Hello,

We mould plastic parts and assemble pool accessories, and our dealers keep asking for a cordless robotic cleaner for flat pool floors. The owner drops it in, lets it run and lifts it out. We plan on 50,000 a year.

It must work 100 minutes on a charge at a rated 25 W, in water up to 2 m deep and 30 °C, chlorinated or salt-treated, and be sealed to IP68. It should turn back at walls by itself. We would like one charge to take it over nine tenths of an 80 m² floor. It has to hold back sand from 0.25 mm up, carry at least one litre of debris, and pass liner seams that stand 3 mm proud.

Owners lift it out with one hand while it is still full of water, so allow 100 N for that. It should weigh no more than 4 kg dry, and measure no more than 370 mm across and 200 mm high as packed. Emptying and rinsing must need no tools.

Children will be near it. With the cleaner closed, no opening may let a child's finger reach a power-driven part (ISO 13857), and it must stop when it leaves the water.

It has to charge from the adapter that we already ship: 12.6 V, 1 A, with a right-angle 5.5 × 2.1 mm barrel plug.

Two limits on our side. Our presses take moulds with four side actions at most, and our assembly line has no room for wet adhesive or potting.

Please send us a design that we can tool from.

Regards,
Product manager, pool accessories

The designer's answer:

**What moves it, and what turns it back**

The cleaner has to pump water through a filter anyway, so I first ask whether that water can also push it. Driven wheels are the alternative. They need a gearbox and wet drive shafts besides the pump. A jet needs neither. I estimate 65 L/min through an outlet of 880 mm²: 1.2 m/s, and 1.08 kg/s × 1.2 m/s = 1.3 N. Drag at 12 m/min is about ½ × 1000 × 0.045 m² × 0.2² = 0.9 N, so that speed is within reach. The jet wins, and four wheels run free.

To reverse, one pump would need a diverter valve and something to move it in gritty water. Two pumps, one for each direction, cost a second motor but need no valve drive. An accelerometer on the board notices the halt at a wall, and the other pump takes over.

Straight runs back and forth would clean one strip, so the end wheels steer. They stand 0.8 mm higher than the side wheels, and the jet, 130 mm above the floor, tips the body onto the leading one. Only that wheel then steers. With the front fork at 3° and the rear one straight, the cleaner goes out on an arc of 129 / tan 3° = 2.5 m and comes straight back, so its crossings fan out. The owner can reset each fork in clicks of 3°, up to 15° either way.

**A dry box in the middle of the water**

Motors, battery and main board share one sealed box that passes down through the filter. The motors hang under its lid, 96 mm apart. Their cans are 37.6 mm across the ring, which leaves 58.4 mm for three cells abreast at 55.8 mm. The adapter's 12.6 V calls for three cells in series. I take six 18650 cells, 11.1 V and 5 Ah, or 55 Wh. One hundred minutes at 25 W take 42 Wh.

Box, lid and switch head displace about 1.2 litres. Motors and battery weigh 0.78 kg and the box's mouldings about 0.45 kg, so the box would barely sink. Two steel plates of 6.35 mm, 0.28 kg each, lie on its floor. They hold the cleaner down and keep it upright.

At 2 m the water presses the lid on with 0.0196 N/mm² × 15,800 mm² = 310 N. Sixteen screws, 30 to 33 mm apart, squeeze a 3 mm silicone cord into a groove 2.3 mm deep. Box and lid are PC-ABS.

Each pump is a bought 550 motor rated at 45 mN·m and 3,500 rpm. I estimate that the propeller needs 41 mN·m at about 3,050 rpm; the board limits the current at 3 A, about 70 mN·m. The motor's own bearings carry the propeller, with no reducer. Its 5 mm shaft leaves the lid through two greased lip seals, at π × 5 mm × 3,500/min = 0.9 m/s. A magnetic coupling would avoid the rubbing seal, but it puts a bearing in water that still carries fine grit. The 50 mm propeller is moulded in glass-filled PP at 17.5 mm of pitch. Its left-hand helix makes the drag tighten its screw.

**The way of the dirt**

Water enters through two slots of 164 × 15 mm under the tray, each with a rubber scraper beside it. It lifts a flap, drops its dirt in the tray, and rises through woven nylon with 0.18 mm openings. About 0.04 m² of open mesh keeps it to 27 mm/s. The filter's PP frame is moulded onto the cut mesh. It lies on a ledge in the tray, ribs of the dome hold it down, and foam under the box's shoulder closes its inner edge.

Below the filter the tray holds 2.4 litres. The box's well takes 0.5 and the wheel wells 0.3, and with chimneys, flaps and ledge off too about 1.5 remain for debris. When the cleaner is lifted, four umbrella valves in the floor let the water out through mesh discs, and the dirt stays.

Each outlet is a grille of eighteen slots, 4 mm wide, behind a hanging flap. The jet opens the flap. When that pump rests, the other one's suction holds it shut.

**Shell, handle and the four side actions**

Dome and tray are black ABS. They flood, so their seam only overlaps. The dome's mould needs two slides for the outlets and two for the handle's pivots. That uses up all four, so fins and latch pockets must draw straight. The tray spends its four on the latches' hinge pins.

The handle is an ASA channel that folds back over the dome. Taken as a beam across its pivots, 100 N × 229 mm / 4 = 5,700 N·mm; the middle section's modulus is about 900 mm³, so it sees 6 MPa. Each pivot carries 50 N on an acetal bush, 8 mm across in a 4 mm wall: 1.6 MPa.

Four acetal latches on 316 pins join tray and dome. With the cleaner full, each holds roughly 19 N. Wheels and forks are acetal too, on 4 mm axles of 316, and the forks snap into the tray. At this volume the plastics are moulded, pins and axles are made from wire, plates are stamped, and foam, mesh and scrapers are die-cut.

**Wires, assembly and service**

All wires stay in the dry box, except four thin ones that climb a tower in the lid to the button and lamps. Every lead has a keyed plug at the main board. The motors' pairs are tied to their cans. Two probes in the box's floor, 22 mm apart, tell the board whether it is in water. A leak sensor lies between them inside the box, and shares their plug. The charging socket sits under the box behind a silicone plug on a strap.

Seals, motors, propellers, ducts and switch head go onto the lid first, in that order. Leak sensor, ballast, battery, cradle and board go into the box. The leads are plugged in while the lid is held above, and then it is screwed down. The sealed unit hangs under the dome on four screws, and the tray closes everything. Foam parts and leak sensor are self-adhesive, screw locking is a dry patch, and the window is laser-welded, so no wet adhesive is used. The owner opens four latches and lifts off dome and filter. Reaching the battery means taking out the hanger screws, the lid's sixteen and the cradle's four.

**Check against the brief**

- Size: met, 332 mm of 370 over the latches and 177 mm of 200 high folded.
- Mass: met by estimate, about 3.4 kg of 4: motors, battery and ballast 1.34, the box's mouldings 0.45, all else about 1.6.
- Running time: met by calculation with a new pack, 55 Wh / 25 W = 132 minutes against 100, but only in water below about 22 °C, since in warmer water heat may stop the pack first (see water at 30 °C). With an aged pack it is to be tested, since a charge ends at 12.4 V, a little short of full.
- Coverage: missed, if only just. In 100 minutes, inlets of 130 mm would sweep 100 min × 12 m/min × 0.13 m = 156 m², about twice the floor, but the crossings overlap. I estimate that this would cover 75% of 80 m². If the crossings fall at random, nine tenths take ln 10 / ln 4 = 1.66 times the sweep. So the cleaner runs until its pack is empty, and its inlets are 164 mm long: 132 min × 12 m/min × 0.164 m = 260 m², which is 1.66 times. That is the best case, since a charge ends a little short of full and an aged pack holds less. The inlets are narrow to keep their area, as a slower flow would lift less dirt; bigger leaves may stay outside. The tray's floor has room for little more, so measured tracks must show how much is missing. The pack must hold more: cells of 3.5 Ah instead of 2.5 have the same size and would give 1.4 times the sweep, but aren't in the design yet.
- Debris: met, 1.5 litres against one.
- Sand: the mesh holds it, with 0.18 mm openings. The filter's outer rim lies on its ledge without a seal, so that joint is to be tested.
- Seams: the clearance is met. The scrapers stand 4 mm up, and 3.5 mm at the leading end when the body tips. Whether jet and momentum carry the side wheels over a 3 mm seam is to be tested.
- Fingers: met when closed, with 4 mm slots. ISO 13857 asks for 2 mm behind these, and the propeller is over 5 mm behind the grille; the inlets end at the filter. With the dome off, only the dry probes keep the pumps still, and a hose can wet those. Twelve guard slots of 9 to 11 mm under each propeller would then let a finger in, so there are 24, at most 4 mm wide. They have about a quarter less open area, so the flow through them is to be measured. Their bars end free over the lid, and whether a finger can spread them is to be tested.
- Stopping out of the water, and turning at walls: to be tested.
- Lifting at 100 N: handle and bushes hold by calculation, at 6 and 1.6 MPa where ASA and the dome's ABS yield near 40; the screws, the dome's pivot bosses and the latches are to be tested. A hook 1.4 mm deep would let go once its bow stretches about 0.7 mm, but perhaps only 0.2 mm at the worst tolerances. The bow is 15 mm long, 1.5 mm thick and 5.3 mm off the line of pull, so the load alone stretches it by about 19 N × (5.3 mm)² × 15 mm / (2,600 N/mm² × 9.6 mm⁴) = 0.3 mm. A full tray could then fall on someone's feet. So the hooks reach 1.9 mm behind their catches, which adds about 0.45 mm: at the worst tolerances they hold about twice the load. A jerk, or two latches that carry everything, would use that up, so the test must cover both. Before release the latches also need a lock that doesn't rely on the bow, which isn't in the model yet. The deeper hooks also open harder: to bend one far enough may take up to 85 N at the edge of its grip.
- IP68 at 2 m: to be tested. The lip seals and the motors' brushes wear, and they decide the pump's life. A worn seal lets water in to the lithium cells, even with the pumps at rest. So a leak sensor lies on the box's floor. Once it is wet, the board stops the pumps, bars charging from then on, and calls the owner by lamps and buzzer to lift the cleaner out before the water reaches the cells. About 6,000 mm² of the floor are free: spread evenly, 10 ml wet the sensor, 1.6 mm up, and 84 ml reach the cells, 14 mm up. How much time that leaves, and whether water from the rear end passes the ballast soon enough, is to be tested.
- Salt water: to be tested. The shaft's hardened stainless steel resists it less well than 316.
- Chlorinated water: not shown. Free chlorine slowly attacks acetal and nylon, so latches, forks, wheels, handle bushes and mesh must be soaked at pool dosage, the latches and bushes under load. Any that turn brittle need another resin.
- Water at 30 °C: missed by estimate. Of the 25 W the propeller takes 41 mN·m × 319/s = 13 W, and nearly all of the other 12 W heat the box. Over 0.06 m² of box wall at 6 W/m²K, the air inside rises about 33 K, to 63 °C. The pack cuts out at 55 °C. So the motors need a path for their heat to the box's wall, or less loss, and then this is to be tested.
- Adapter: voltage and socket match. The port is 15 mm across, and the socket's face lies 6 mm inside it, so whether the plug's angled head seats in it is to be tested.
- Emptying without tools: the latches and the filter need none, but whether every owner can open the stiffer latches by hand is to be tested.
- Four side actions, no wet adhesive: met, with four each in dome and tray.
- Ready to tool from: not yet. Pack, heat path and latch lock must be settled first.

design.py (build123d, millimetres) builds the pieces and their assembly, and ends with product, the parts list, where each made piece names the folder of its shop programs. Its other words: bodies: what moves as one, the first standing still; joins: how the copies of a body hold; joints: a tree, each at 0 in the pose drawn; after: joints that move first; holds_by: the pair that keeps a setting, or hand, or load; lifted: off the floor for this move; stops: copies that meet at the end of a range; rolls: how it runs on the floor; cables: drawn only; order: each copy with the way it comes from, and how far; show: about six seconds of the product at work; comes_out: pulls right out; along: threaded on before the wire is fixed; flexes: a piece that bends as the hinge; limbs: a latch, tab or flap that bends as part of its piece; yearly: how many are made in a year; spec: the ratings, loads, sizes and flows of such a product; drives: what moves each axis. Part 1 of 3:

FILE: design.py
import math
from functools import cache

from build123d import *


# ---- Body: x along the handle, y along the travel, z up from the pool's floor
BODY_R = 165
WALL = 2.8
BAND_LEAN, BAND_BLEND = 8, 4  # the dome's rim band leans in, and blends into spine and flanks
SEAM = [(0, 83), (38, 82), (62, 79), (82, 75), (97, 69), (120, 57), (132, 50), (144, 47)]  # y, z: it arches up over the sides
SEAM_Z = SEAM[-1][1]

# ---- Dome
CROWN = [(0, 174), (26, 173), (52, 169), (78, 161), (92, 152), (104, 139)]  # r, z of the spine
CONE_ANGLE = 52.5
SPINE_EDGE = [(0, 46), (35, 47.5), (62, 50.5), (86, 59.5), (112, 72), (140, 85), (172, 100)]  # y, x
SPINE_SIDE = [(2.5, -1.4), (8, -13)]  # out from that edge and down: a bevel, then a flat wall
FLANK = [  # x, and y, z of half a section
    (42, [(0, 168), (30, 166), (55, 161), (71, 154), (84, 145), (98, 131), (125, 97), (168, 41)]),
    (80, [(0, 149), (30, 147.5), (55, 143), (72, 135.5), (85, 124.5), (97, 111), (122, 80), (160, 33)]),
    (112, [(0, 128.5), (30, 127), (54, 122.5), (70, 115.5), (82, 106.5), (93, 96), (118, 69), (150, 35)]),
    (142, [(0, 110), (28, 109), (48, 105), (63, 98.5), (78, 90), (90, 81), (112, 61), (140, 34)]),
    (172, [(0, 93), (26, 92), (44, 89), (58, 84), (72, 77), (84, 68), (104, 51), (128, 29)])]
PAD = [(0, 16, 40), (14, 16, 40), (24, 16.3, 40.3), (31, 18.5, 40.6), (40, 24, 41.2), (50, 30.5, 42), (58, 35.8, 42.7), (64.5, 40.2, 42.8)]  # y, x inside, x outside
PAD_H = 2
POD = [(22.5, 150), (40, 100)]  # y, z of the cheek's top and foot
POD_X, POD_R, POD_TOE = (70, 149), 9, (138, 110, 48)  # toe: x, z and slope where its cheeks run out
SCOOP = [  # y, and x, z of the pod's hollow face
    (0, [(95, 155), (99, 146), (104.5, 134), (110, 124), (117, 114), (125, 109), (137, 106.5), (152, 105.5)]),
    (22, [(95, 155), (99, 146), (106, 135), (112, 127), (119, 119), (127, 113), (138, 108.5), (152, 106)]),
    (44, [(98, 158), (104, 150), (113, 141), (120, 134), (127, 126), (134, 118), (142, 111), (152, 105)])]
FIN = [(92, 100), (92, 147.5), (144.5, 138.5), (149, 100)]  # x, z
FIN_T, FIN_R, FIN_EDGE = 2.6, 10, 0.9
WEB_X, WEB = 110.2, [(0, 142.5), (0, 118), (12, 118), (12, 134), (3, 142.5)]  # y, z: it ties the fin to the pivot's boss where the raised handle stops
RECESS_Y, RECESS_Z, RECESS_HALF = 82.5, 102, 42.5  # foot of its back wall
RECESS_LEAN, RECESS_FALL, RECESS_FLARE, RECESS_R, RIM_R = 5, 17, 32, 2.5, 4
OUTLET_W, OUTLET_Z, OUTLET_SLOTS, OUTLET_BAR, OUTLET_RAIL = 52, (117, 144), 9, 2, 1.6  # slots of 4 keep a child's finger from the impeller (ISO 13857)
VENTS = [(0, 52, 3), (44, 0, 3), (111.5, 92, 4)]  # x, y, d
BUTTON_Y, BUTTON_D = -26, 16.5
WINDOW_Y, WINDOW_W, WINDOW_L = 17, 21.5, 41

# ---- Latches: radius and height for the end ones; the side ones stand higher
LATCH_W, LATCH_PLAY, LATCH_RISE = 34, 1.2, 30
LATCH_R, LATCH_Z, LATCH_PIN_D, LATCH_PIN_L = 160.8, 41.5, 3, 45  # the hinge
NOTCH_R, POCKET_R, POCKET_Z, CATCH_W, CATCH_H = 156.8, 150, 58, 2.2, 2.2
LATCH_BARB = 1.9  # how far the hook reaches down behind the catch
LATCHES = [(0, 0), (90, LATCH_RISE), (180, 0), (270, LATCH_RISE)]  # turn from -y, rise

# ---- Handle, as it lies folded back: inner and outer edge of its top, and the depth of its two skirts
HANDLE = [((0, 117, 176.5), (0, 148, 175), 7.5, 6), ((22, 117, 176.5), (24, 148, 175), 7.5, 6), ((44, 116.5, 175.5), (51, 147, 174), 7.5, 6),
          ((62, 112.5, 172.5), (78, 136.5, 169.5), 8.5, 6), ((77.5, 101.5, 167.5), (99, 119, 158.5), 10, 6), ((90.5, 86, 160), (114, 100, 142.5), 10.5, 6),
          ((100.5, 67, 152), (124.5, 77, 129), 11, 6), ((107.5, 48, 144.5), (134, 52, 122), 11, 6), ((112.5, 31, 139.5), (140.5, 32, 119.5), 7, 6),
          ((114.5, 15, 139), (145, 15, 117.5), 5.3, 5), ((116.5, 0, 138), (147, 0, 116.5), 5, 5)]
HANDLE_WALL, HANDLE_SKIRT = 4, 4.5
PIVOT_Y, PIVOT_Z, PIVOT_X = 13.6, 127, 114
PIVOT_WALL, PIVOT_BOSS_R, BUSH_D, BUSH_FLANGE = 4, 8.2, 8, (11, 2)
FOOT_X, FOOT_GAP, HANDLE_SWING = PIVOT_X + 0.5, 1.5, 98
KEEL_X, KEEL_T, KEEL = 123, 3.2, [(42, 127.6), (51, 111), (56, 111), (62, 127.6)]  # y, z of the lugs that it rests on when folded

# ---- Outlet flaps
FLAP_Z, FLAP_HALF, FLAP_T, FLAP_R, FLAP_SWING = (112.5, 148), (37, 31), 3, 9.5, 80
HINGE_Z, PEG_D = 151, 2.6
HOOK_X, HOOK_R, LUG_X = (8.4, 13.4), 3.6, (13.7, 17.8)
NIB_X, NIB, NIB_Z = 6.6, 0.45, HINGE_Z + 1.15  # the hooks are open at the top, and a nib beside each lies over its peg

# ---- Tray
BOWL = [(134, 139, 10), (143.5, 147.5, 14.5), (150, 153.5, 22), (155.5, 158, 32.5), (160.5, 160.5, SEAM_Z)]  # half axes in x and y, z
TRAY_Z, FLANGE_T, LIP_H, LIP_R = BOWL[0][2], 3, 3, (158.9, 161.1)
FLOOR_Z = TRAY_Z + WALL
WELL = (102.4, 146.4, 25.2)  # opening for the dry box: width, length, corner
INLET_Y, INLET_W, INLET_L, INLET_Z = 91, 15, 164, 19
GATE_Y, GATE_Z, GATE_T, GATE_PEG, GATE_SWING, GATE_BARB = 82, 21, 2, 3, 60, 0.7  # hinge of the inlet flaps
SCRAPER_Y, SCRAPER_T, SCRAPER_GAP, SCRAPER_TOOTH, SCRAPER_TABS, TAB_W = 80.5, 2, 4, 3.5, (-62, 0, 62), 10  # it passes over a liner's seams
DRAINS, DRAIN_D, DRAIN_STEM, DRAIN_ROSE = (86, 52), 29, 4, (6, 9)  # valves in the floor; rose: diameter of its six holes and the radius they stand on
SCREEN_D, SCREEN_HUB, SCREEN_LAND, SCREEN_RISE = 31, 8.4, 2, 1.5  # a disc of mesh on a low collar over each drain keeps the dirt in
HOUSING_R, HOUSING_W, ROOF_Z, SOCKET_Z = (107, NOTCH_R - WALL), 48, 44.5, 56  # wheel wells
LEDGE_R, HOLD_DOWNS = (151.8, 153.4), (10, 30, 60, 80)  # the unbroken seat under the filter's rim, and the dome's ribs over it in degrees

# ---- Wheels
WHEEL_D, WHEEL_W, HUB_W, AXLE_D, AXLE_L = 40, 14, 16, 4, 24
END_WHEEL_Y, SIDE_WHEEL_X = 129, 122
END_LIFT = 0.8  # the body rocks on its side wheels: the jet tips it onto the leading end wheel, which alone steers, so the way back differs from the way out
CHEEK_X, FORK_W, PRONG_X, STEM_D, BARB = (8.3, 11.3), 18, 9.4, 12, 0.75
FINGER_X, FINGER_W, FINGER_Z, FINGER_BEND = (15.6, 18), 3.6, 62, 4.5
STEER, CLICK, CLICK_DEPTH, CLICK_R = 15, 3, 0.7, FINGER_X[1] + 0.3
STEER_SET = (CLICK, 0)  # front and rear fork as it is sold: out on an arc of 2.5 m radius, and straight back

# ---- Filter
FILTER_Z, FILTER_R, MESH_T, FILTER_H, FILTER_RIM, FILTER_NOTCH = SEAM_Z, 157.2, 0.3, 10, 6, (44, 110)
FILTER_FLATS, FILTER_WALL, FILTER_RIB, FILTER_RING = 310, 2.6, 2.2, 124
FILTER_TOP, GRIP_R, GRIP_W, GRIP_H = FILTER_Z + FILTER_H, FILTER_NOTCH[1] - FILTER_WALL / 2, 30, 20  # two grips; upside down they stand on the wheel wells, and the dome won't shut
FOAM_W, FOAM_T, FOAM_FITTED = 4, 4, 3  # between the box's shoulder and the filter: it seals, and takes up half a millimetre either way

# ---- Dry box
BOX_WALL, BOX_Z, SHOULDER_Z, LID_Z = 3, 12, FILTER_TOP + FOAM_FITTED, 86
BOX_LEAD = (4, 2.2)  # chamfer outside and inside the floor: it finds the filter's opening from 5 aside
BOX_FLOOR_Z, LID_TOP = BOX_Z + BOX_WALL, LID_Z + BOX_WALL
BOX_CORNER = (26, 48)  # centre of its corner radii
BOX_LOW_R, BOX_MOUTH_R, GASKET_R, BOLT_R, BOX_FLANGE_R = 24, 24.5, 28.1, 34.5, 39
CORD, GROOVE = 3, (3.8, 2.3)
RING_LEAD, RING_LEAD_ANGLE = 0.3, 20  # lead-in at the mouth of each radial O-ring's gland (ISO 3601-2)
HANGERS, HANGER_Z, HANGER_BOSS, HANGER_CUP = (73, 31), 134, 7.4, 3  # where the box hangs under the dome; each post's cup finds its boss
LID_RIB_X, LID_RIB_H, GUSSET_H = 46, 8, 26
JACK_AT, JACK_Z, JACK_THREAD, JACK_GLAND, PORT_D = (-32, 50), 20, 8, (11.8, 1.15), 15
STRAP_L, STRAP_TURN, STRAP_W, STRAP_T, STUD_D, STUD_L = 24, 25, 6, 1.2, 4, 6.5  # the port plug's strap, and its stud in a blind hole
PROBES, PROBE_D, PROBE_L = [(-37, -42.5), (-22.5, -59.5)], 3, 14  # too far apart for a drop to bridge
LEAK_SENSOR, LEAK_AT = (10, 6), (-29.75, -51)  # on the floor between the probes' bosses
PROBE_HEAD, PROBE_LAND, PROBE_GLAND, PROBE_BOSS = (8, 1.4), (4, 3), (6.4, 2), (10, BOX_Z + 7)  # the land is wider than the thread, so that the O-ring passes over this untouched
CRADLE_SCREWS = (42, 16)
BALLAST, BALLAST_T, MOTOR_ROOM = (87, 72), 6.35, 20.5
BALLAST_TOP = BOX_FLOOR_Z + 2 * BALLAST_T
CRADLE_FOOT = (BALLAST_TOP + 0.4, BALLAST_TOP + 3.9)  # it stands on the bosses, and holds the ballast down through battery and pads
CELL_D, PACK_L, PAD_SIZE, PAD_FITTED = 18.6, 70, (56, 44, 2.4), 1.6
PACK_Z = BALLAST_TOP + PAD_FITTED
CRADLE_Z = PACK_Z + 2 * CELL_D + PAD_FITTED  # underside of its roof
BOARD, BOARD_T, BOARD_SCREWS, BOARD_Z = (76, 54), 1.6, (33, 11), CRADLE_Z + 5
SOCKET_X = 27  # the four sockets on the long edges
SOCKETS = {"front motor": (SOCKET_X, -1), "rear motor": (SOCKET_X, 1), "charge": (-SOCKET_X, 1), "probes": (-SOCKET_X, -1)}  # x, edge

# ---- Pumps
PUMP_Y, MOTOR_Z = 48, 80
MOTOR_D, MOTOR_L, MOTOR_BOSS, MOTOR_PITCH = 36, 57, (13, 4), 25  # 550 size
PLATE, PLATE_T, POST_X = (76, 36), 1.52, 33
SHAFT_D, SHAFT_L, SHAFT_FLAT, SHAFT_FLAT_L, SHAFT_TAP = 5, 34, 2, 11, (2.5, 7)  # the motor's own shaft, from its face: ground free of lead, Ra 0.4
TIE_Z, TIE = 33, (2.5, 1)  # cable tie round the can, over the motor's leads
SEAL, SEAL_Z, SEALS = (12, 4), 92.5, 2  # lip seals 5 x 12 x 4 in tandem, with grease between; their rubber case is sold 0.2 to 0.3 over size
IMPELLER_D, IMPELLER_HUB, BLADES, BLADE_SWEEP, BLADE_Z = 50, (12, 14), 3, 72, (5, 8.5)  # sweep and rise of the blades suit the motor's rated torque
IMPELLER_Z = MOTOR_Z + SHAFT_L - SHAFT_FLAT_L  # it seats on the shaft's end
DUCT_BORE, DUCT_WALL, DUCT_Z, GUARD_SLOTS = 51.4, 2.5, 114.5, 24  # slots of 4 here too, for when the dome is off

# ---- Switch head
TOWER_Z, SPIGOT_D, SPIGOT_L = 150, 17, 10
HEAD, HEAD_Y, HEAD_WALL, HEAD_Z = (30, 84), 1, 2.4, 164.5
HEAD_SPAN, HEAD_EAR, WING_Z = 39, 9.8, TOWER_Z - 13  # two screws beside the tower hold and clock it
HEAD_SCREWS = [(-HEAD_SPAN / 2, 0), (HEAD_SPAN / 2, 0)]
PANEL, PANEL_Z, PANEL_SCREWS = (23, 77), 159.4, [(0, -10.5), (0, 33)]
BUTTON_FLANGE, BUTTON_TOP, BUTTON_WALL, SWITCH_H = (22, 2.5), 173.8, 2.4, 5
BUTTON_GAP = 0.7  # to the switch: 2 m of water press the button in by 0.3
BUTTON_SEAT = PANEL_Z + BOARD_T + 0.8 * BUTTON_FLANGE[1]  # the flange is squeezed by a fifth
WINDOW_TOP, WINDOW_TILT = 174.9, 3.3

# ---- Pilot and clearance holes of the tapping screws
PILOT = {2.2: 1.8, 2.9: 2.35, 3.5: 2.8, 4.2: 3.35}
CLEAR = {2.2: 2.6, 2.9: 3.4, 3.5: 4, 4.2: 4.5}
PILOT_IN_PC = 1.9


# ---- Shapes that many pieces use

def tan(degrees):
    return math.tan(math.radians(degrees))


def polar(r, degrees, z=0):
    return Vector(r * math.cos(math.radians(degrees)), r * math.sin(math.radians(degrees)), z)


def quad(x, y):
    """The distinct mirror images of a point."""
    return sorted({(a * x, b * y) for a in (1, -1) for b in (1, -1)})


def peg(d, z0, z1, draft=1.0, at=(0, 0)):
    """A round boss or core pin, d across at z0, that narrows toward z1."""
    plane = Plane((*at, z0), x_dir=(1, 0, 0), z_dir=(0, 0, 1 if z1 > z0 else -1))
    h = abs(z1 - z0)
    return Solid.make_cone(d / 2, d / 2 - h * tan(draft), h, plane) if draft else Solid.make_cylinder(d / 2, h, plane)


def pilot(screw, z0, z1, at):
    """The cored hole for a tapping screw that enters at z0."""
    return peg(PILOT[screw] + abs(z1 - z0) * tan(0.6), z0, z1, 0.6, at)


def ring_lead(d, z0, z1, at=(0, 0)):
    """The lead-in of a gland d across, whose mouth is at z0."""
    return peg(d + 2 * RING_LEAD, z0, z1, RING_LEAD_ANGLE, at)


def oblong(w, l, r, z=0, at=(0, 0)):
    """A rectangle with round corners."""
    face = Face.make_rect(w, l, Plane((*at, z)))
    return (face.fillet_2d(r, face.vertices()) if r > 0 else face).outer_wire()


def slab(w, l, r, z0, z1, draft=1.0, at=(0, 0)):
    """A block with round corners, w by l at z0, that narrows toward z1."""
    less = abs(z1 - z0) * tan(draft)
    return Solid.make_loft([oblong(w, l, r, z0, at), oblong(w - 2 * less, l - 2 * less, max(r - less, 0.2) if r else 0, z1, at)], ruled=True)


def block(x0, x1, y0, y1, z0, z1):
    return Solid.make_box(abs(x1 - x0), abs(y1 - y0), abs(z1 - z0), Plane((min(x0, x1), min(y0, y1), min(z0, z1))))


def rod(d, a, b):
    a, b = Vector(a), Vector(b)
    return Solid.make_cylinder(d / 2, (b - a).length, Plane(a, z_dir=b - a))


def prism(face, x0, x1):
    """A face in the YZ plane, drawn out from x0 to x1."""
    return Solid.extrude(face.translate((x0, 0, 0)), (x1 - x0, 0, 0))


def yz(points, radii=()):
    return rounded([(0, y, z) for y, z in points], radii)


def turned(profile):
    """A solid of revolution about z from r, z points."""
    return Solid.revolve(Face(Wire.make_polygon([(r, 0, z) for r, z in profile])), 360, Axis.Z)


def closed(*runs):
    """A wire through runs of points: a spline through each run of three or more, lines elsewhere."""
    runs = [[Vector(p) for p in run] for run in runs]
    edges = []
    for run, after in zip(runs, runs[1:] + runs[:1]):
        if len(run) > 1:
            edges.append(Edge.make_spline(run, parameters=list(range(len(run)))) if len(run) > 2 else Edge.make_line(*run))
        edges.append(Edge.make_line(run[-1], after[0]))
    return Wire(edges)


def rounded(points, radii):
    """A polygon with a radius at each corner."""
    face = Face(Wire.make_polygon(points))
    for point, r in zip(points, radii):
        if r:
            face = face.fillet_2d(r, [face.vertices().sort_by_distance(Vector(point))[0]])
    return face


def inward(points, by):
    """An open run of 2D points, moved to its right."""
    moved = []
    for k, (u, v) in enumerate(points):
        (u0, v0), (u1, v1) = points[max(k - 1, 0)], points[min(k + 1, len(points) - 1)]
        step, d = math.hypot(u1 - u0, v1 - v0), by[k] if isinstance(by, list) else by
        moved.append((u + d * (v1 - v0) / step, v - d * (u1 - u0) / step))
    return moved


def both_ways(rows):
    """Rows that start at 0, continued to the negative side."""
    return [(-row[0], *row[1:]) for row in rows[:0:-1]] + list(rows)


def height(curve, u):
    """The z of a curve in the XZ plane at x = u."""
    low, high = 0.0, 1.0
    for _ in range(24):
        mid = (low + high) / 2
        low, high = (mid, high) if curve.position_at(mid).X < u else (low, mid)
    return curve.position_at(low).Z


# ---- The outer form

@cache
def crown_curve(inset=0):
    fall = Vector(1, 0, -tan(CONE_ANGLE)).normalized()
    curve = Edge.make_spline([Vector(r, 0, z) for r, z in CROWN], tangents=[Vector(1, 0, 0), fall])
    spots = [curve.position_at(k / 10) + curve.tangent_at(k / 10).cross(Vector(0, -inset, 0)) for k in range(11)]
    return Edge.make_spline([Vector(0, 0, spots[0].Z), *spots[1:]], tangents=[Vector(1, 0, 0), fall])


def crown_z(x, y, inset=0):
    r, end = math.hypot(x, y), crown_curve(inset).position_at(1)
    return height(crown_curve(inset), r) if r < end.X else end.Z - (r - end.X) * tan(CONE_ANGLE)


def crown(inset=0):
    """The turned shape that the spine is a strip of."""
    curve = crown_curve(inset)
    corners = [curve.position_at(1), Vector(190, 0, crown_z(190, 0, inset)), Vector(0, 0, crown_z(190, 0, inset)), curve.position_at(0)]
    return Solid.revolve(Face(Wire([curve, *(Edge.make_line(a, b) for a, b in zip(corners, corners[1:]))])), 360, Axis.Z)


def spine(inset):
    """The crown between two bevelled edges."""
    sections, plan = [], Edge.make_spline([Vector(y, 0, x) for y, x in both_ways(SPINE_EDGE)])
    for y in range(-168, 169, 12):
        x = height(plan, y) - 0.55 * inset
        top = [Vector(u, y, crown_z(u, y, inset)) for u in (x * k / 4 for k in range(-4, 5))]
        side = [(x + out, crown_z(x + out, y, inset) + drop) for out, drop in SPINE_SIDE] + [(x + SPINE_SIDE[-1][0], -20)]
        sections.append(closed(top, *([(u, y, z)] for u, z in side + [(-u, z) for u, z in side[::-1]])))
    return Solid.make_loft(sections)


def flank(inset):
    """The crowned panel on the +x side."""
    sections = []
    for k, (x, half) in enumerate(FLANK):
        (x0, before), (x1, after) = FLANK[max(k - 1, 0)], FLANK[min(k + 1, len(FLANK) - 1)]
        run = both_ways(half)
        normals = [(u - y, v - z) for (u, v), (y, z) in zip(inward(run, 1), run)]
        slopes = [((b[0] - a[0]) * n[0] + (b[1] - a[1]) * n[1]) / (x1 - x0) for a, b, n in zip(both_ways(before), both_ways(after), normals)]
        run = [Vector(x, y, z) for y, z in inward(run, [inset * math.hypot(1, s) for s in slopes])]
        feet = [run[-1], Vector(x, run[-1].Y, 12), Vector(x, run[0].Y, 12), run[0]]
        steps = [-11, -7.5, -5.4, -4.4, -3.4, -2.4, -1.3, 0, 1.3, 2.4, 3.4, 4.4, 5.4, 7.5, 11]
        sections.append(Wire([Edge.make_spline(run, parameters=steps), *(Edge.make_line(a, b) for a, b in zip(feet, feet[1:]))]))
    return Solid.make_loft(sections)


def pad(inset):
    """The raised wing beside button and window, on the +x side."""
    sections = []
    for y, x0, x1 in both_ways(PAD[:-2] if inset else PAD):
        x0, x1 = x0 + 0.7 * inset, x1 - 0.7 * inset
        top = [(x, y, crown_z(x, y, inset) + PAD_H) for x in (x0 + 0.7, (x0 + x1) / 2, x1 - 0.7)]
        sections.append(closed(top, [(x, y, crown_z(x, y, inset) - 1.2) for x in (x1 + 1.3, (x0 + x1) / 2, x0 - 1.3)]))
    return Solid.make_loft(sections)


def pad_tips():
    """The wings' round ends, flush with their tops."""
    y, x0, x1 = PAD[-1]
    x, z = (x0 + x1) / 2, crown_z((x0 + x1) / 2, y)
    top = Plane((x, y, z + PAD_H + 0.15), z_dir=(z - crown_z(x + 1, y), z - crown_z(x, y + 1), 1))
    tip = peg(7, z - 3.5, z + 2 * PAD_H, 20, (x + 0.1, y - 0.2)).split(top, Keep.BOTTOM)
    return [t for one in sides(tip) for t in ends(one)]


def pod(inset):
    """The hump that carries fin and handle, on the +x side."""
    (y1, z1), (y0, z0) = POD
    side, r = inset / math.cos(math.atan2(y0 - y1, z1 - z0)), POD_R - inset
    y1 += inset * (y0 - y1) / (z1 - z0)
    corners = [(POD_X[0], y, z) for y, z in ((side - y0, z0), (side - y1, z1 - inset), (y1 - side, z1 - inset), (y0 - side, z0))]
    toe = Plane((POD_TOE[0], 0, POD_TOE[1]), z_dir=(tan(POD_TOE[2]), 0, 1)).offset(-inset)
    return Solid.extrude(rounded(corners, (0, r, r, 0)), (POD_X[1] - POD_X[0], 0, 0)).split(toe, Keep.BOTTOM)


def scoop(inset):
    sections = []
    for y, run in both_ways(SCOOP):
        run = [(x, y, z) for x, z in inward(run, inset * (1.08 if y else 1))]
        sections.append(closed(run, [(run[-1][0], y, 190), (run[0][0], y, 190)]))
    return Solid.make_loft(sections)


def recess_plane(inset=0):
    """The back wall of the outlet's recess at -y: x across, y up the wall, z out of it."""
    return Plane((0, -RECESS_Y, RECESS_Z), x_dir=(1, 0, 0), z_dir=(0, -1, tan(RECESS_LEAN))).offset(-inset)


def recess(inset):
    """The flared room before the outlet at -y."""
    def plan(z):
        y = RECESS_Y - inset - (z - RECESS_Z) * tan(RECESS_LEAN)
        x = RECESS_HALF + inset * 0.55 - (z - RECESS_Z) * 0.03
        far = x + (180 - y) * tan(RECESS_FLARE)
        return Wire.make_polygon([(-x, -y, z), (x, -y, z), (far, -180, z), (-far, -180, z)])
    floor = Plane((0, -RECESS_Y, RECESS_Z), z_dir=(0, -tan(RECESS_FALL), 1)).offset(-inset)
    room = Solid.make_loft([plan(60), plan(185)], ruled=True).split(floor, Keep.TOP)
    room = room.fillet(2 * RECESS_R + inset, [e for e in room.edges() if e.center().Y > -100 and abs(e.center().X) > 1])
    return room.fillet(RECESS_R + inset, [e for e in room.edges() if e.center().Y > -175 and e.center().Z < RECESS_Z + 2])


@cache
def seam_curve():
    run = both_ways(SEAM)
    return Edge.make_spline([Vector(y, 0, z) for y, z in run], tangents=[Vector(1, 0, 0)] * 2, parameters=[y for y, _ in run], scale=False)


def seam_z(y):
    return height(seam_curve(), y) if abs(y) < SEAM[-1][0] else SEAM_Z


def under_seam(rise=0):
    """All that lies under the seam."""
    curve = seam_curve().rotate(Axis.Z, 90)
    corners = [curve.position_at(1), *(Vector(0, y, z) for y, z in ((260, SEAM_Z), (260, -60), (-260, -60), (-260, SEAM_Z))), curve.position_at(0)]
    face = Face(Wire([curve, *(Edge.make_line(a, b) for a, b in zip(corners, corners[1:]))]))
    return Solid.extrude(face, (520, 0, 0)).translate((-260, 0, rise))


def band(inset):
    """The leaning rim band, which follows the seam."""
    spots = [polar(BODY_R, a) for a in range(5, 365, 10)]
    levels = [seam_z(p.Y) for p in spots]
    def ring(r, zs):
        return Wire([Edge.make_spline([Vector(p.X * r / BODY_R, p.Y * r / BODY_R, z) for p, z in zip(spots, zs)], periodic=True, parameters=list(range(37)))])
    wavy = [ring(BODY_R - inset - up * tan(BAND_LEAN), [z + up for z in levels]) for up in (-8, 34)]
    return Solid.make_loft([ring(BODY_R + 4, [20] * 36), *wavy, ring(BODY_R - 20, [200] * 36)], ruled=True)


def at_latches(shape):
    return [shape.translate((0, 0, rise)).rotate(Axis.Z, turn) for turn, rise in LATCHES]


def pocket(inset):
    """The room of the latch at -y in the dome, without its catch."""
    half = LATCH_W / 2 + LATCH_PLAY + inset
    deep = slab(2 * half, 40, 1.5 + inset, POCKET_Z - inset, 100, -1, (0, inset - POCKET_R - 20))
    shallow = slab(2 * (half - 0.6), 40, 0, 30, POCKET_Z + 1, -1, (0, inset - NOTCH_R - 20.5))
    return deep.fuse(shallow)


def sides(shape):
    return [shape, shape.mirror(Plane.YZ)]


def ends(shape):
    return [shape, shape.rotate(Axis.Z, 180)]


def skin(inset=0):
    """The dome's outer form as one solid; with an inset, the room under it."""
    with BuildPart() as form:
        add(spine(inset))
        add(ends(recess(inset)), mode=Mode.SUBTRACT)
        if not inset:
            top = max(form.faces(), key=lambda f: len(f.inner_wires()))
            fillet([e for w in top.inner_wires() for e in w.edges()], RIM_R)
        add(ends(pad(inset)))
        if not inset:
            add(pad_tips())
        with BuildPart(mode=Mode.PRIVATE) as side:
            add(flank(inset))
            add(pod(inset))
            add([scoop(inset), *ends(recess(inset + 2))], mode=Mode.SUBTRACT)
        add(ends(side.part))
        add(band(inset), mode=Mode.INTERSECT)
        add(at_latches(pocket(inset)), mode=Mode.SUBTRACT)
        if not inset:
            middles = [(e, e.position_at(0.5)) for e in form.edges() if e.length > 60]
            fillet([e for e, p in middles if math.hypot(p.X, p.Y) > NOTCH_R and p.Z > seam_z(p.Y)], BAND_BLEND)
    return form.part


def fin_half(z):
    return FIN_T / 2 + (FIN[1][1] - z) * tan(0.6)


def fin():
    root = fin_half(FIN[0][1])
    plate = Solid.extrude(rounded([(x, -5, z) for x, z in FIN], (0, 0, FIN_R, 0)), (0, 10, 0))
    wedge = Face(Wire.make_polygon([(80, -root, FIN[0][1]), (80, root, FIN[0][1]), (80, FIN_T / 2, FIN[1][1]), (80, -FIN_T / 2, FIN[1][1])]))
    blade = plate & Solid.extrude(wedge, (80, 0, 0))
    return blade.fillet(FIN_EDGE, [e for e in blade.edges() if abs(e.center().Y) > 1 and e.center().X > FIN[0][0] + 1 and e.center().Z > FIN[0][1] + 1])


def handle_loft(section, first=0):
    """A loft along the handle; section(a, b, deep_a, deep_b, out) gives the wire between its edges a and b."""
    rows = [((-a[0], *a[1:]), (-b[0], *b[1:]), da, db) for a, b, da, db in HANDLE[:0:-1]] + HANDLE
    wires = []
    for a, b, da, db in rows[first:len(rows) - first]:
        a, b = Vector(a), Vector(b)
        wires.append(section(a, b, da, db, Vector(b.X - a.X, b.Y - a.Y, 0).normalized()))
    return Solid.make_loft(wires)


def handle_form():
    def section(a, b, da, db, out):
        corners = [a + Vector(0, 0, -da) - out * da * tan(3), a, b, b + Vector(0, 0, -db) + out * db * tan(3)]
        return rounded(corners, (0, 1.2, 2, 0)).outer_wire()
    return handle_loft(section)


# ---- Dome

def hinge_plane():
    """At the hinge of the outlet flap at -y: x along it, y up the wall, z out of the wall."""
    wall = recess_plane()
    origin = wall.origin + wall.z_dir * FLAP_T
    return Plane(origin + wall.y_dir * ((HINGE_Z - origin.Z) / wall.y_dir.Z), x_dir=(1, 0, 0), z_dir=wall.z_dir)


def arch(r, x0, x1, y, z, foot, draft=1.0):
    """A round-ended lug along x whose sides run on, with draft, to the height foot."""
    way, half = math.copysign(1, z - foot), r + abs(z - foot) * tan(draft)
    a, b, feet = (0, y - r, z), (0, y + r, z), [(0, y + half, foot), (0, y - half, foot)]
    return prism(Face(Wire([Edge.make_three_point_arc(a, (0, y, z + way * r), b), *Wire.make_polygon([b, *feet, a], close=False).edges()])), x0, x1)


def saddle(d, x0, x1, y, z):
    """The seat of a peg d across, open at the top."""
    return arch(d / 2 + 0.1, x0, x1, y, z, z + 2 * d, 2)


def hooks():
    """The two hooks of the outlet flap at -y, each with its nib."""
    y, z, tip = hinge_plane().origin.Y, HINGE_Z, PEG_D / 2 - NIB
    outline = yz([(y + 5, z + 3.3), (y - HOOK_R, z + 3.3), (y - HOOK_R, z - 3.3), (y + 5, z - 3.9)], (0, 3, 3.3, 0))
    nib = yz([(y + 5, z + 3.3), (y + tip + 1, z + 3.3), (y + tip, NIB_Z + 0.4), (y + tip, NIB_Z), (y + 5, NIB_Z)])
    return sides(prism(outline, *HOOK_X).cut(saddle(PEG_D, HOOK_X[0] - 1, HOOK_X[1] + 1, y, z)).fuse(prism(nib, NIB_X, HOOK_X[0])))


def outlet():
    """The two rows of slots behind the flap at -y."""
    plane, pitch = Plane((0, 0, sum(OUTLET_Z) / 2), x_dir=(1, 0, 0), z_dir=(0, -1, 0)), (OUTLET_W + OUTLET_BAR) / OUTLET_SLOTS
    high = (OUTLET_Z[1] - OUTLET_Z[0] - OUTLET_RAIL) / 2
    return [plane.location * slab(pitch - OUTLET_BAR, high, 0.8, RECESS_Y, RECESS_Y - 10, 0.7, ((k - (OUTLET_SLOTS - 1) / 2) * pitch, row * (high + OUTLET_RAIL) / 2))
            for k in range(OUTLET_SLOTS) for row in (1, -1)]


def pivot_hole():
    return rod(BUSH_D + 0.25, (PIVOT_X - PIVOT_WALL - 1, PIVOT_Y, PIVOT_Z), (PIVOT_X + 1, PIVOT_Y, PIVOT_Z))


def dome_holes():
    """Air vents, and the openings for button and window."""
    vents = [peg(d, crown_z(x, y) - 6 if y < 60 else 86, 190, 0, at) for x, y, d in VENTS for at in quad(x, y)]
    return [*vents, peg(BUTTON_D + 0.5, 166, 190, 0, (0, BUTTON_Y)), slab(WINDOW_W + 0.6, WINDOW_L + 0.6, WINDOW_W / 2 + 0.2, 166, 190, 0, (0, WINDOW_Y))]


@cache
def dome_outside():
    with BuildPart() as outside:
        add(skin())
        add(sides(fin()))
        boss = arch(PIVOT_BOSS_R, 98, 120, PIVOT_Y, PIVOT_Z, 108)
        add(sides(boss.split(Plane((PIVOT_X, 0, PIVOT_Z), z_dir=(1, 0, tan(0.7))), Keep.BOTTOM)))
        add(sides(prism(yz(WEB), WEB_X - 5, WEB_X + 5) & slab(FIN_T, 60, 0, WEB[0][1], 110, -0.6, (WEB_X, 0))))
        for pair in zip(*map(ends, hooks())):
            add(pair)
        catch = yz([(0.02 - NOTCH_R, POCKET_Z - 1), (0.1 - NOTCH_R, POCKET_Z + CATCH_H), (CATCH_W - NOTCH_R, POCKET_Z + CATCH_H), (CATCH_W - NOTCH_R + 0.3, POCKET_Z - 1)], (0, 0.8, 0.3, 0))
        add(at_latches(prism(catch, -LATCH_W / 2 + 2, LATCH_W / 2 - 2)))
    return outside.part


@cache
def dome_room():
    """All that lies under the dome, less its bosses and ribs."""
    with BuildPart() as room:
        add(skin(WALL))
        seat = arch(PIVOT_BOSS_R - 2.3, 90, 120, PIVOT_Y, PIVOT_Z, 90)
        add(sides(seat.split(Plane((PIVOT_X - PIVOT_WALL, 0, PIVOT_Z), z_dir=(1, 0, tan(0.7))), Keep.BOTTOM)))
        add(under_seam())
        bosses = [peg(HANGER_BOSS, HANGER_Z, 160, -1, at).cut(pilot(3.5, HANGER_Z - 1, HANGER_Z + 15, at)) for at in quad(*HANGERS)]
        rib = slab(9, 1.3, 0, FILTER_TOP, 110, -0.5, (FILTER_R - 6, 0))
        add(bosses + [rib.rotate(Axis.Z, a + turn) for a in HOLD_DOWNS for turn, _ in LATCHES], mode=Mode.SUBTRACT)
        add(sides(slab(9, 1.3, 0, FILTER_TOP + GRIP_H, 140, -0.5, (GRIP_R, -GRIP_W / 4))) + ends(slab(1.3, 9, 0, FILTER_TOP, 110, -0.5, (0, GRIP_R - 2))), mode=Mode.SUBTRACT)  # hold the filter on the wheel wells
    return room.part


def make_dome():
    with BuildPart() as dome:
        add(dome_outside())
        add(dome_room(), mode=Mode.SUBTRACT)
        add(dome_holes() + [one for slot in outlet() for one in ends(slot)] + sides(pivot_hole()), mode=Mode.SUBTRACT)
    return dome.part


def handle_hole():
    return Plane.YZ.location * peg(PILOT[4.2] - 0.12, FOOT_X - 1, 140, -0.6, (PIVOT_Y, PIVOT_Z))


def handle_body():
    def channel(a, b, da, db, out):
        run = (b - a).dot(out)
        along, down = (b - a) / run, Vector(0, 0, -HANDLE_WALL * (b - a).length / run)
        p, q = a + along * HANDLE_SKIRT + down, b - along * HANDLE_WALL + down
        return Wire.make_polygon([p, q, q + Vector(0, 0, -12) + out * 0.6, p + Vector(0, 0, -12) - out * 0.6])
    reach, toe = PIVOT_Y - fin_half(PIVOT_Z) - 0.3, fin_half(PIVOT_Z) + FOOT_GAP
    ahead = yz([(PIVOT_Y, 150), (-10, 150), (-10, 100), (0, 100), (0, PIVOT_Z), (PIVOT_Y, PIVOT_Z)])
    (ax, _, az), (bx, _, bz) = HANDLE[-2][:2]
    with BuildPart() as handle:
        add(handle_form())
        add(handle_loft(channel, 2), mode=Mode.SUBTRACT)  # cored from below
        add(prism(ahead, -160, 160).cut(rod(2 * reach, (-170, PIVOT_Y, PIVOT_Z), (170, PIVOT_Y, PIVOT_Z))), mode=Mode.SUBTRACT)
        add(prism(yz([(toe + 0.2, 100), (toe, PIVOT_Z), (toe + 0.2, 150), (-10, 150), (-10, 100)]), -160, 160), mode=Mode.SUBTRACT)  # the feet meet the fins only when a hand leans on it
        heel = Face(Wire.make_polygon([(FOOT_X - 4, toe + 5.6, 125), (FOOT_X + 6, toe - 0.6, 125), (FOOT_X - 4, toe - 0.6, 125)]))
        add(sides(Solid.extrude(heel, (0, 0.4, 20))), mode=Mode.SUBTRACT)  # their inner corners clear the pods
        add(sides((prism(yz(KEEL), KEEL_X - 5, KEEL_X + 5) & slab(KEEL_T, 200, 0, KEEL[0][1], 100, 0.6, (KEEL_X, 0))).cut(flank(0))))
        stop = yz([(-12, 125), (fin_half(125), 125), (fin_half(144), 144), (-8, 157), (-12, 157)]).rotate(Axis((0, PIVOT_Y, PIVOT_Z), (1, 0, 0)), -HANDLE_SWING)
        add(sides(prism(stop, 104, 125)), mode=Mode.SUBTRACT)  # a narrow flat on each inner edge lies on the fin when it is raised
        lug = arch(4.6, FOOT_X - 1, 133, PIVOT_Y, PIVOT_Z, 140).split(Plane((ax, 0, az - 2.5), z_dir=(az - bz, 0, bx - ax)), Keep.BOTTOM)
        ears = lug.split(Plane((FOOT_X, 0, PIVOT_Z), z_dir=(1, 0, tan(0.7))), Keep.TOP).cut(slab(2, 14, 0, 115, 140, 0.6, (FOOT_X + 5.2, PIVOT_Y)))  # two, to keep the wall even
        add([one for ear in ears.solids() for one in sides(ear)])
    return handle.part


def make_handle():
    with BuildPart() as handle:
        add(handle_body())
        add(sides(handle_hole()), mode=Mode.SUBTRACT)
    return handle.part


BUSH_L = FOOT_X - PIVOT_X + PIVOT_WALL + 0.6 + BUSH_FLANGE[1]


def make_handle_bush():
    (flange, t), r, bore = BUSH_FLANGE, BUSH_D / 2, CLEAR[4.2] / 2
    with BuildPart() as bush:
        with BuildSketch(Plane.XZ):
            Polygon((bore, 0), (flange / 2, 0), (flange / 2, t), (r, t), (r, BUSH_L - 0.5), (r - 0.5, BUSH_L), (bore, BUSH_L), align=None)
        revolve(axis=Axis.Z)
    return bush.part


def make_outlet_flap():
    """The hinge is the x axis; the wall lies at z = -FLAP_T."""
    bottom, top = (z - HINGE_Z for z in FLAP_Z)
    heel = [polar(FLAP_T, FLAP_SWING - 90), polar(1, FLAP_SWING)]  # the lugs' flat that meets the wall when it is open
    corner = heel[0] + heel[1] * ((2.2 - heel[0].Y) / heel[1].Y)
    with BuildPart() as flap:
        with BuildSketch(Plane.XY.offset(-FLAP_T)) as plate:
            Polygon((-FLAP_HALF[0], bottom), (FLAP_HALF[0], bottom), (FLAP_HALF[1], top), (-FLAP_HALF[1], top), align=None)
            fillet(plate.vertices(), FLAP_R)
        extrude(amount=FLAP_T)
        fillet(flap.faces().sort_by(Axis.Z)[-1].edges(), 2)
        lug = yz([(-7.5, -1), (-5, 2.2), (corner.X, corner.Y), (heel[0].X, heel[0].Y), (2.2, -1.9), (0.6, -2.8), (-7.5, -2.8)], (0, 1, 0.4))
        add(sides(prism(lug, *LUG_X)))
        add(sides(rod(11.4, (HOOK_X[0] - 0.4, 0, 0), (LUG_X[0], 0, 0))), mode=Mode.SUBTRACT)
        add(sides(rod(PEG_D, (NIB_X, 0, 0), (LUG_X[0] + 1, 0, 0))))
    return flap.part


# ---- Latch: the pin is the x axis, +y points to the body's middle

LATCH_KNEE, LATCH_BEND = (LATCH_R - 162, 55.3 - LATCH_Z), 16


def latch_grip():
    """The hollow between the grip's two ribs."""
    return slab(LATCH_W - 4.2, 12, 0, 62.3 - LATCH_Z, 60, -1.5, (0, LATCH_R - 157.4 + 6))


def make_latch():
    heel, catch_r, catch_z = LATCH_Z - (LATCH_R - NOTCH_R) + 0.04, NOTCH_R - CATCH_W, POCKET_Z + CATCH_H
    outline = [(159.8, 72, 0.6), (160.4, 58, 1), (164.4, 54, 5), (165.1, 47, 0), (164.2, 40, 2), (162.6, heel, 0.6), (160, heel, 2), (157.3, 39.9, 2), (157.3, 43.3, 2), (163.3, 46.3, 1),
               (162.8, 53.6, 3), (157.7, 58.7, 1), (157.4, catch_z, 0), (catch_r - 0.1, catch_z, 0), (catch_r - 1, catch_z - LATCH_BARB, 0), (catch_r - 2.6, catch_z - 1, 0),
               (151.4, 61, 0), (151.4, 62.3, 0), (152.8, 63, 0), (153.4, 72, 0.6)]  # r, z, corner: the bow between knuckle and hook is its spring
    with BuildPart() as latch:
        with BuildSketch(Plane.YZ):
            add(rounded([(LATCH_R - r, z - LATCH_Z, 0) for r, z, _ in outline[::-1]], [c for _, _, c in outline[::-1]]))
        extrude(amount=LATCH_W / 2, taper=0.6)
        add(Plane.YZ.location * peg(LATCH_PIN_D + 0.15, 0, LATCH_W, -0.5), mode=Mode.SUBTRACT)
        mirror(about=Plane.YZ)
        add(latch_grip(), mode=Mode.SUBTRACT)
    return latch.part


# ---- Tray

def bowl(inset=0):
    r = BOWL[-1][0] - inset
    rings = [(a + y - b, y, z) for (a, b, _), (y, z) in zip(BOWL, inward([(b, z) for _, b, z in BOWL], -inset))]
    rings[0], rings[-1] = (*rings[0][:2], TRAY_Z + inset), (r, r, SEAM_Z)
    wires = [Wire([Edge.make_ellipse(b, a, Plane((0, 0, z), x_dir=(0, 1, 0)))]) for a, b, z in rings]
    return Solid.make_loft(wires).fuse(peg(2 * r, SEAM_Z, SEAM_Z + 90, -1).rotate(Axis.Z, 90))


def notch(inset=0):
    """The flute in the tray's wall behind the latch at -y."""
    return slab(LATCH_W + 1 + 2 * inset, 30, 0, LATCH_Z + 20, -25, -0.6, (0, inset - NOTCH_R - 15 - 20 * tan(0.6)))


def housing(inset=0):
    """The well of the wheel at -y."""
    r0, r1 = HOUSING_R[0] - inset, HOUSING_R[1] + 5 * inset
    return slab(HOUSING_W + 2 * inset, r1 - r0, 3 + inset, TRAY_Z - 1, ROOF_Z + inset, 1, (0, -(r0 + r1) / 2))


def four(shape):
    return [shape.rotate(Axis.Z, turn) for turn, _ in LATCHES]


def well(inset=0):
    w, l, r = WELL
    return slab(w + 2 * inset, l + 2 * inset, r + inset, FILTER_Z, TRAY_Z + (1 if inset else -1), -1)


def steering_slot(grow=0):
    """The arc that the end fork's finger runs in, with a notch at every click; about the stem's axis."""
    def outline(z):
        draft = (FINGER_Z - z) * tan(0.6)
        r0, r1, half = FINGER_X[0] - 1.6 - grow - draft, CLICK_R + 1.4 * grow + draft, FINGER_W / 2 + grow + draft
        notch_ = [(r1, 0)] if grow else [(r1, -0.45), (r1 + CLICK_DEPTH, -0.05), (r1 + CLICK_DEPTH, 0.05), (r1, 0.45)]
        def edge(r, way):
            return polar(r, way * STEER, z) + polar(half, way * (STEER + 90))
        rack = [polar(r, a + part * CLICK, z) for a in range(-STEER, STEER + 1, STEER if grow else CLICK) for r, part in notch_]
        return Wire.make_polygon([edge(r1, -1), *rack, edge(r1, 1), edge(r0, 1), polar(r0, 0, z), edge(r0, -1)])
    return Solid.make_loft([outline(ROOF_Z + (1 if grow else -1)), outline(FINGER_Z)], ruled=True)


def wheel_sockets(grow=0):
    z0 = ROOF_Z + (1 if grow else -1)
    side = slab(2 * (PRONG_X + 0.15 + grow), FORK_W + 0.3 + 2 * grow, 0, SOCKET_Z, z0, -0.5, (SIDE_WHEEL_X, 0))
    stem = peg(STEM_D + 0.25 + 2 * grow, SOCKET_Z, z0, -0.5, (0, -END_WHEEL_Y))
    return ends(side) + ends(stem) + ends(steering_slot(grow).translate((0, -END_WHEEL_Y, 0)))


def latch_lugs():
    x0 = LATCH_W / 2 + 0.4
    lug = arch(3.4, x0, LATCH_PIN_L / 2 + 1, -LATCH_R, LATCH_Z, LATCH_Z + 12, 1.5).fuse(prism(yz([(-LATCH_R, LATCH_Z - 3.4), (-155, LATCH_Z - 4), (-155, LATCH_Z + 12), (-LATCH_R, LATCH_Z + 12)]), x0, LATCH_PIN_L / 2 + 1))
    lug = lug.split(Plane((LATCH_PIN_L / 2, 0, LATCH_Z), z_dir=(1, 0, -tan(1))), Keep.BOTTOM)
    return [placed for half in sides(lug) for placed in at_latches(half)]


def latch_pin_hole(x0=-LATCH_PIN_L, x1=LATCH_PIN_L):
    return rod(LATCH_PIN_D - 0.03, (x0, -LATCH_R, LATCH_Z), (x1, -LATCH_R, LATCH_Z))


def gate_catches(arms):
    """The rooms under the barbs that hold the inlet flaps down, cored through the scrapers' slots; or these with their springy arms."""
    back, front, tip, z = SCRAPER_Y - SCRAPER_T / 2, SCRAPER_Y + SCRAPER_T / 2, GATE_Y - GATE_T + GATE_BARB, GATE_Z + 1.75
    behind = [(tip, z + 0.5), (back - 0.2, z + 3.5), (back - 1.2, z + 3.5), (back - 1.4, FLOOR_Z)] if arms else [(back + 0.1, z), (back, FLOOR_Z)]
    catch = prism(yz([(front, FLOOR_Z), (front - 0.1, INLET_Z), (tip, z), *behind]), -TAB_W, TAB_W) & slab(TAB_W, 200, 0, FLOOR_Z, z + 5, 3)
    return [one for x in SCRAPER_TABS for one in ends(catch.translate((x, 0, 0)))]


def tray_openings():
    """What the mould forms from below: wells, slots, inlets, sockets and drains."""
    mouth = slab(HOUSING_W + 0.4, 30, 0, TRAY_Z - 2, 34, 1.5, (0, -HOUSING_R[1] - 8))
    inlet = slab(INLET_L, INLET_W, 3, INLET_Z, TRAY_Z - 1, -2, (0, -INLET_Y))
    slots = [block(x - TAB_W / 2, x + TAB_W / 2, s * (SCRAPER_Y - SCRAPER_T / 2), s * (SCRAPER_Y + SCRAPER_T / 2), TRAY_Z - 1, FLOOR_Z) for x in SCRAPER_TABS for s in (1, -1)]
    rose = [(DRAIN_STEM, Vector(), SCREEN_RISE), *((DRAIN_ROSE[0], polar(DRAIN_ROSE[1], a), 0) for a in range(0, 360, 60))]
    drains = [peg(d, TRAY_Z - 1, FLOOR_Z + rise, 0, (x + p.X, y + p.Y)) for x, y in quad(*DRAINS) for d, p, rise in rose]
    return [well(), *four(housing().fuse(mouth)), *ends(inlet), *wheel_sockets(), *slots, *gate_catches(False), *drains]


@cache
def tray_outside():
    with BuildPart() as outside:
        add(bowl())
        add(peg(2 * BODY_R, 30, 120, 0).cut(under_seam(-FLANGE_T)))
        add(latch_lugs())
        add([flute & under_seam() for flute in at_latches(notch())], mode=Mode.SUBTRACT)
    return outside.part


@cache
def tray_room():
    """All that lies in and over the tray, less its lip, ledge, wells, chimneys, collars and ribs."""
    with BuildPart() as room:
        add(bowl(WALL).cut(*at_latches(notch(WALL))))
        add(block(-250, 250, -250, 250, 20, 160).cut(under_seam()))
        lip = turned([(LIP_R[0], 30), (LIP_R[1], 30), (LIP_R[1], 100), (LIP_R[0], 100)]) & under_seam(LIP_H)
        add(lip.cut(*four(block(-22.5, 22.5, -140, -170, 0, 120))), mode=Mode.SUBTRACT)
        add([well(2.5), *four(housing(2.5))], mode=Mode.SUBTRACT)
        add(wheel_sockets(1.8), mode=Mode.SUBTRACT)
        add(ends(slab(INLET_L + 4.4, INLET_W + 4.4, 5, INLET_Z, TRAY_Z + 1, -2, (0, -INLET_Y))), mode=Mode.SUBTRACT)
        x = INLET_L / 2 + 4
        post = slab(4, 8, 0, GATE_Z + 3.5, TRAY_Z + 1, -1, (x, -GATE_Y)).cut(saddle(GATE_PEG, x - 4, x + 4, -GATE_Y, GATE_Z))
        add([p for one in sides(post) for p in ends(one)], mode=Mode.SUBTRACT)
        add(gate_catches(True), mode=Mode.SUBTRACT)
        seat = FLOOR_Z + SCREEN_RISE
        add([peg(SCREEN_D, seat, TRAY_Z + 1, -2, at).cut(peg(SCREEN_D - 2 * SCREEN_LAND, seat, TRAY_Z, 2, at)) for at in quad(*DRAINS)], mode=Mode.SUBTRACT)
        add([peg(SCREEN_HUB, seat, TRAY_Z + 1, -2, at) for at in quad(*DRAINS)], mode=Mode.SUBTRACT)
        add(peg(2 * LEDGE_R[1], FILTER_Z, TRAY_Z, -0.6).cut(peg(2 * LEDGE_R[0], FILTER_Z, TRAY_Z - 1, 0.6)), mode=Mode.SUBTRACT)
        add([slab(53, 1.5, 0, FLOOR_Z + 6, TRAY_Z + 1, -1, at) for y in (0, 20) for at in quad(79, y)], mode=Mode.SUBTRACT)
    return room.part

def make_tray():
    with BuildPart() as tray:
        add(tray_outside())
        add(tray_room(), mode=Mode.SUBTRACT)
        add(tray_openings(), mode=Mode.SUBTRACT)
        add(at_latches(latch_pin_hole(-LATCH_PIN_L / 2 - 2, LATCH_PIN_L / 2 + 2)), mode=Mode.SUBTRACT)
    return tray.part


def make_inlet_flap():
    """The hinge is the x axis; it lies toward -y."""
    half, reach = INLET_L / 2 + 1.4, INLET_Y + INLET_W / 2 + 1.4 - GATE_Y
    gap = GATE_Y - WELL[1] / 2 - 2.5 - (FILTER_Z - GATE_Z - 2) * tan(1)  # to the well's wall, where the tabs stop it
    tab_h = (gap - GATE_T * math.cos(math.radians(GATE_SWING))) / math.sin(math.radians(GATE_SWING))
    with BuildPart() as flap:
        with BuildSketch(Plane.XY.offset(-GATE_T)) as plate:
            with Locations((0, -reach / 2)):
                Rectangle(2 * half, reach)
            fillet(plate.vertices().group_by(Axis.Y)[0], 3)
        extrude(amount=GATE_T)
        add(rod(2 * GATE_T, (-half, 0, 0), (half, 0, 0)))
        add(rod(GATE_PEG, (-half - 5, 0, 0), (half + 5, 0, 0)))
        add([slab(10, 1.8, 0, tab_h, 0, -0.6, (x, GATE_T - 0.9)) for x in (-18, 18)])
        add(slab(2 * half - 10, 1.4, 0, -0.5, 2.5, 1, (0, 5 - reach)))
    return flap.part


def scraper_outline():
    """x and height of a comb that clears the floor, with three arrow tabs."""
    low, half, points = SCRAPER_GAP, INLET_L / 2, []
    points.append((-half, low))
    for x in range(-65, 66, 13):
        points += [(x - 1.5, low), (x - 1.5, low + SCRAPER_TOOTH), (x + 1.5, low + SCRAPER_TOOTH), (x + 1.5, low)]
    points += [(half, low), (half, TRAY_Z)]
    for x in SCRAPER_TABS[::-1]:
        tab = [(TAB_W / 2, TRAY_Z), (TAB_W / 2, FLOOR_Z), (TAB_W / 2 + 0.8, FLOOR_Z), (TAB_W / 2 - 1.5, FLOOR_Z + 4.5)]
        points += [(x + u, z) for u, z in tab] + [(x - u, z) for u, z in tab[::-1]]
    return [*points, (-half, TRAY_Z)]


def make_scraper():
    with BuildPart() as scraper:
        with BuildSketch():
            Polygon(*scraper_outline(), align=None)
        extrude(amount=SCRAPER_T)
    return scraper.part


def make_drain_flap():
    """An umbrella valve under the tray's floor, which lies at z = 0."""
    r, stem, top = DRAIN_D / 2, DRAIN_STEM / 2, WALL + SCREEN_RISE
    with BuildPart() as flap:
        with BuildSketch(Plane.XZ):
            Polygon((0, -1.2), (3, -1.2), (r, -0.6), (r, 0), (stem, 0), (stem, top), (stem + 0.6, top), (stem - 0.8, top + 3), (stem - 0.9, top + 6), (0, top + 6), align=None)
        revolve(axis=Axis.Z)
    return flap.part


def make_drain_screen():
    with BuildPart() as screen:
        with BuildSketch():
            Circle(SCREEN_D / 2)
            Circle(DRAIN_STEM / 2 + 0.8, mode=Mode.SUBTRACT)
        extrude(amount=MESH_T)
    return screen.part


# ---- Wheels: a wheel turns about z; in a side fork the axle is the x axis, and in an end fork END_LIFT over it

def make_wheel():
    r, half, hub, bore = WHEEL_D / 2, WHEEL_W / 2, HUB_W / 2, AXLE_D / 2 + 0.12
    with BuildPart() as wheel:
        with BuildSketch(Plane.XZ) as section:
            Polygon((bore, 0), (r, 0), (r - 0.3, half), (r - 2.7, half), (r - 2.9, 1.2), (4.7, 1.2), (4.4, hub), (bore + 0.1, hub), align=None)
            fillet(section.vertices().group_by(Axis.Y)[-2].sort_by(Axis.X)[-1], 1.5)
        revolve(axis=Axis.Z)
        add([slab(14, 1.6, 0, 0.5, half - 1.5, 1, (11, 0)).rotate(Axis.Z, a) for a in range(0, 360, 60)])
        mirror(about=Plane.XY)
    return wheel.part


FORK_TOP, FORK_SNAP = ROOF_Z - WHEEL_D / 2, SOCKET_Z - WHEEL_D / 2 + 0.3


def fork_holes(x1=20, z=0):
    """The axle is knurled into the cheek at -x, and lies in the other."""
    return [rod(AXLE_D - 0.08, (-x1, 0, z), (-CHEEK_X[0] + 1, 0, z)), rod(AXLE_D + 0.1, (CHEEK_X[0] - 1, 0, z), (x1, 0, z))]


def drawn_both_ways(points, width):
    """A profile in x and z, with draft to both sides of y = 0."""
    with BuildPart() as part:
        with BuildSketch(Plane.XZ):
            Polygon(*points, align=None)
        extrude(amount=width / 2, taper=0.6)
        mirror(about=Plane.XZ)
    return part.part


def fork(crown_half, prong=(), lift=0):
    (x0, x1), under = CHEEK_X, FORK_TOP - 3 + lift / 2
    half = [(x0, under), (x0, -7), (x1, -7), (x1, under), (crown_half, under), (crown_half, FORK_TOP), *prong]
    with BuildPart() as part:
        add(drawn_both_ways(half + [(-x, z) for x, z in half[::-1]], FORK_W))
        add(prism(yz([(-5, -6), (5, -6), (FORK_W / 2 + 0.5, under - 1), (FORK_W / 2 + 0.5, 60), (-FORK_W / 2 - 0.5, 60), (-FORK_W / 2 - 0.5, under - 1)], (5, 5)), -30, 30), mode=Mode.INTERSECT)
        add(fork_holes(z=lift), mode=Mode.SUBTRACT)
    return part.part


def make_side_fork():
    x = PRONG_X
    return fork(14, [(x, FORK_TOP), (x, FORK_SNAP), (x + BARB, FORK_SNAP), (x + BARB, FORK_SNAP + 0.6), (x - 0.5, FORK_SNAP + 3.5), (x - 1.7, FORK_SNAP + 3.5), (x - 2, FORK_TOP)])


def make_end_fork():
    r, (f0, f1), top, tip = STEM_D / 2, FINGER_X, FORK_SNAP + 3.5, FINGER_Z - WHEEL_D / 2 - 0.3
    with BuildPart() as part:
        add(fork(f1 + 1, lift=END_LIFT))
        with BuildPart(mode=Mode.PRIVATE) as stem:
            add(turned([(0, FORK_TOP - 1), (r, FORK_TOP - 1), (r, top - 3), (r - 0.7, top), (0, top)]))
            add(turned([(0, FORK_SNAP), (r + BARB, FORK_SNAP), (r + BARB, FORK_SNAP + 0.6), (r - 0.8, top), (0, top)]) & block(-9, 9, -2.5, 2.5, 0, 60))
            slot = Face(Wire.make_polygon([(-3.2, 0), (-3.4, -8), (3.4, -8), (3.2, 0), (3.4, 8), (-3.4, 8)]))
            add(Solid.extrude(slot.translate((0, 0, FORK_TOP - 0.5)), (0, 0, 20)), mode=Mode.SUBTRACT)
        add(stem.part)
        add(block(f0, f1, -FINGER_W / 2, FINGER_W / 2, FORK_TOP - 1, tip))
        nose = CLICK_R + CLICK_DEPTH  # the pip fills its notch with the finger unbent, so that the acetal doesn't creep
        pip = Face(Wire.make_polygon([(f1 - 0.5, -0.65), (f1, -0.65), (nose, -0.08), (nose, 0.08), (f1, 0.65), (f1 - 0.5, 0.65)]))
        add(Solid.extrude(pip.translate((0, 0, tip - 3)), (0, 0, 3)))
    return part.part


def pin_profile(d, length, head_d, head_h):
    """A headed pin: the head stands on z = 0, the shank points to -z."""
    r, big = d / 2, head_d / 2
    return [(0, -length), (r - 0.4, -length), (r, 0.6 - length), (r, 0), (big, 0), (big, head_h - 0.4), (big - 0.4, head_h), (0, head_h)]


# Axle and latch pin have a knurl that stands 0.15 proud; it is drawn plain
AXLE_PROFILE = pin_profile(AXLE_D, AXLE_L, 6.5, 1.4)
LATCH_PIN_PROFILE = [(0, 0), (LATCH_PIN_D / 2 - 0.3, 0), (LATCH_PIN_D / 2, 0.4), (LATCH_PIN_D / 2, LATCH_PIN_L), (0, LATCH_PIN_L)]


def revolved(profile):
    with BuildPart() as part:
        with BuildSketch(Plane.XZ):
            Polygon(*profile, align=None)
        revolve(axis=Axis.Z)
    return part.part


def make_axle():
    return revolved(AXLE_PROFILE)


def make_latch_pin():
    return revolved(LATCH_PIN_PROFILE)


# ---- Filter

def box_outline(r):
    """Width, length and corner of the dry box's outline with corner radius r."""
    return 2 * (BOX_CORNER[0] + r), 2 * (BOX_CORNER[1] + r), r


def filter_face(inset=0):
    width, inner = FILTER_NOTCH
    with BuildSketch() as sketch:
        Circle(FILTER_R - inset)
        Rectangle(FILTER_FLATS - 2 * inset, FILTER_FLATS - 2 * inset, mode=Mode.INTERSECT)
        with PolarLocations(inner - inset + 40, 4):
            RectangleRounded(80, width + 2 * inset, 3 + inset, mode=Mode.SUBTRACT)
        RectangleRounded(*box_outline(BOX_LOW_R + 0.4 + inset), mode=Mode.SUBTRACT)
    return sketch.sketch.face()


def make_filter_mesh():
    with BuildPart() as mesh:
        extrude(filter_face(), MESH_T)
    return mesh.part
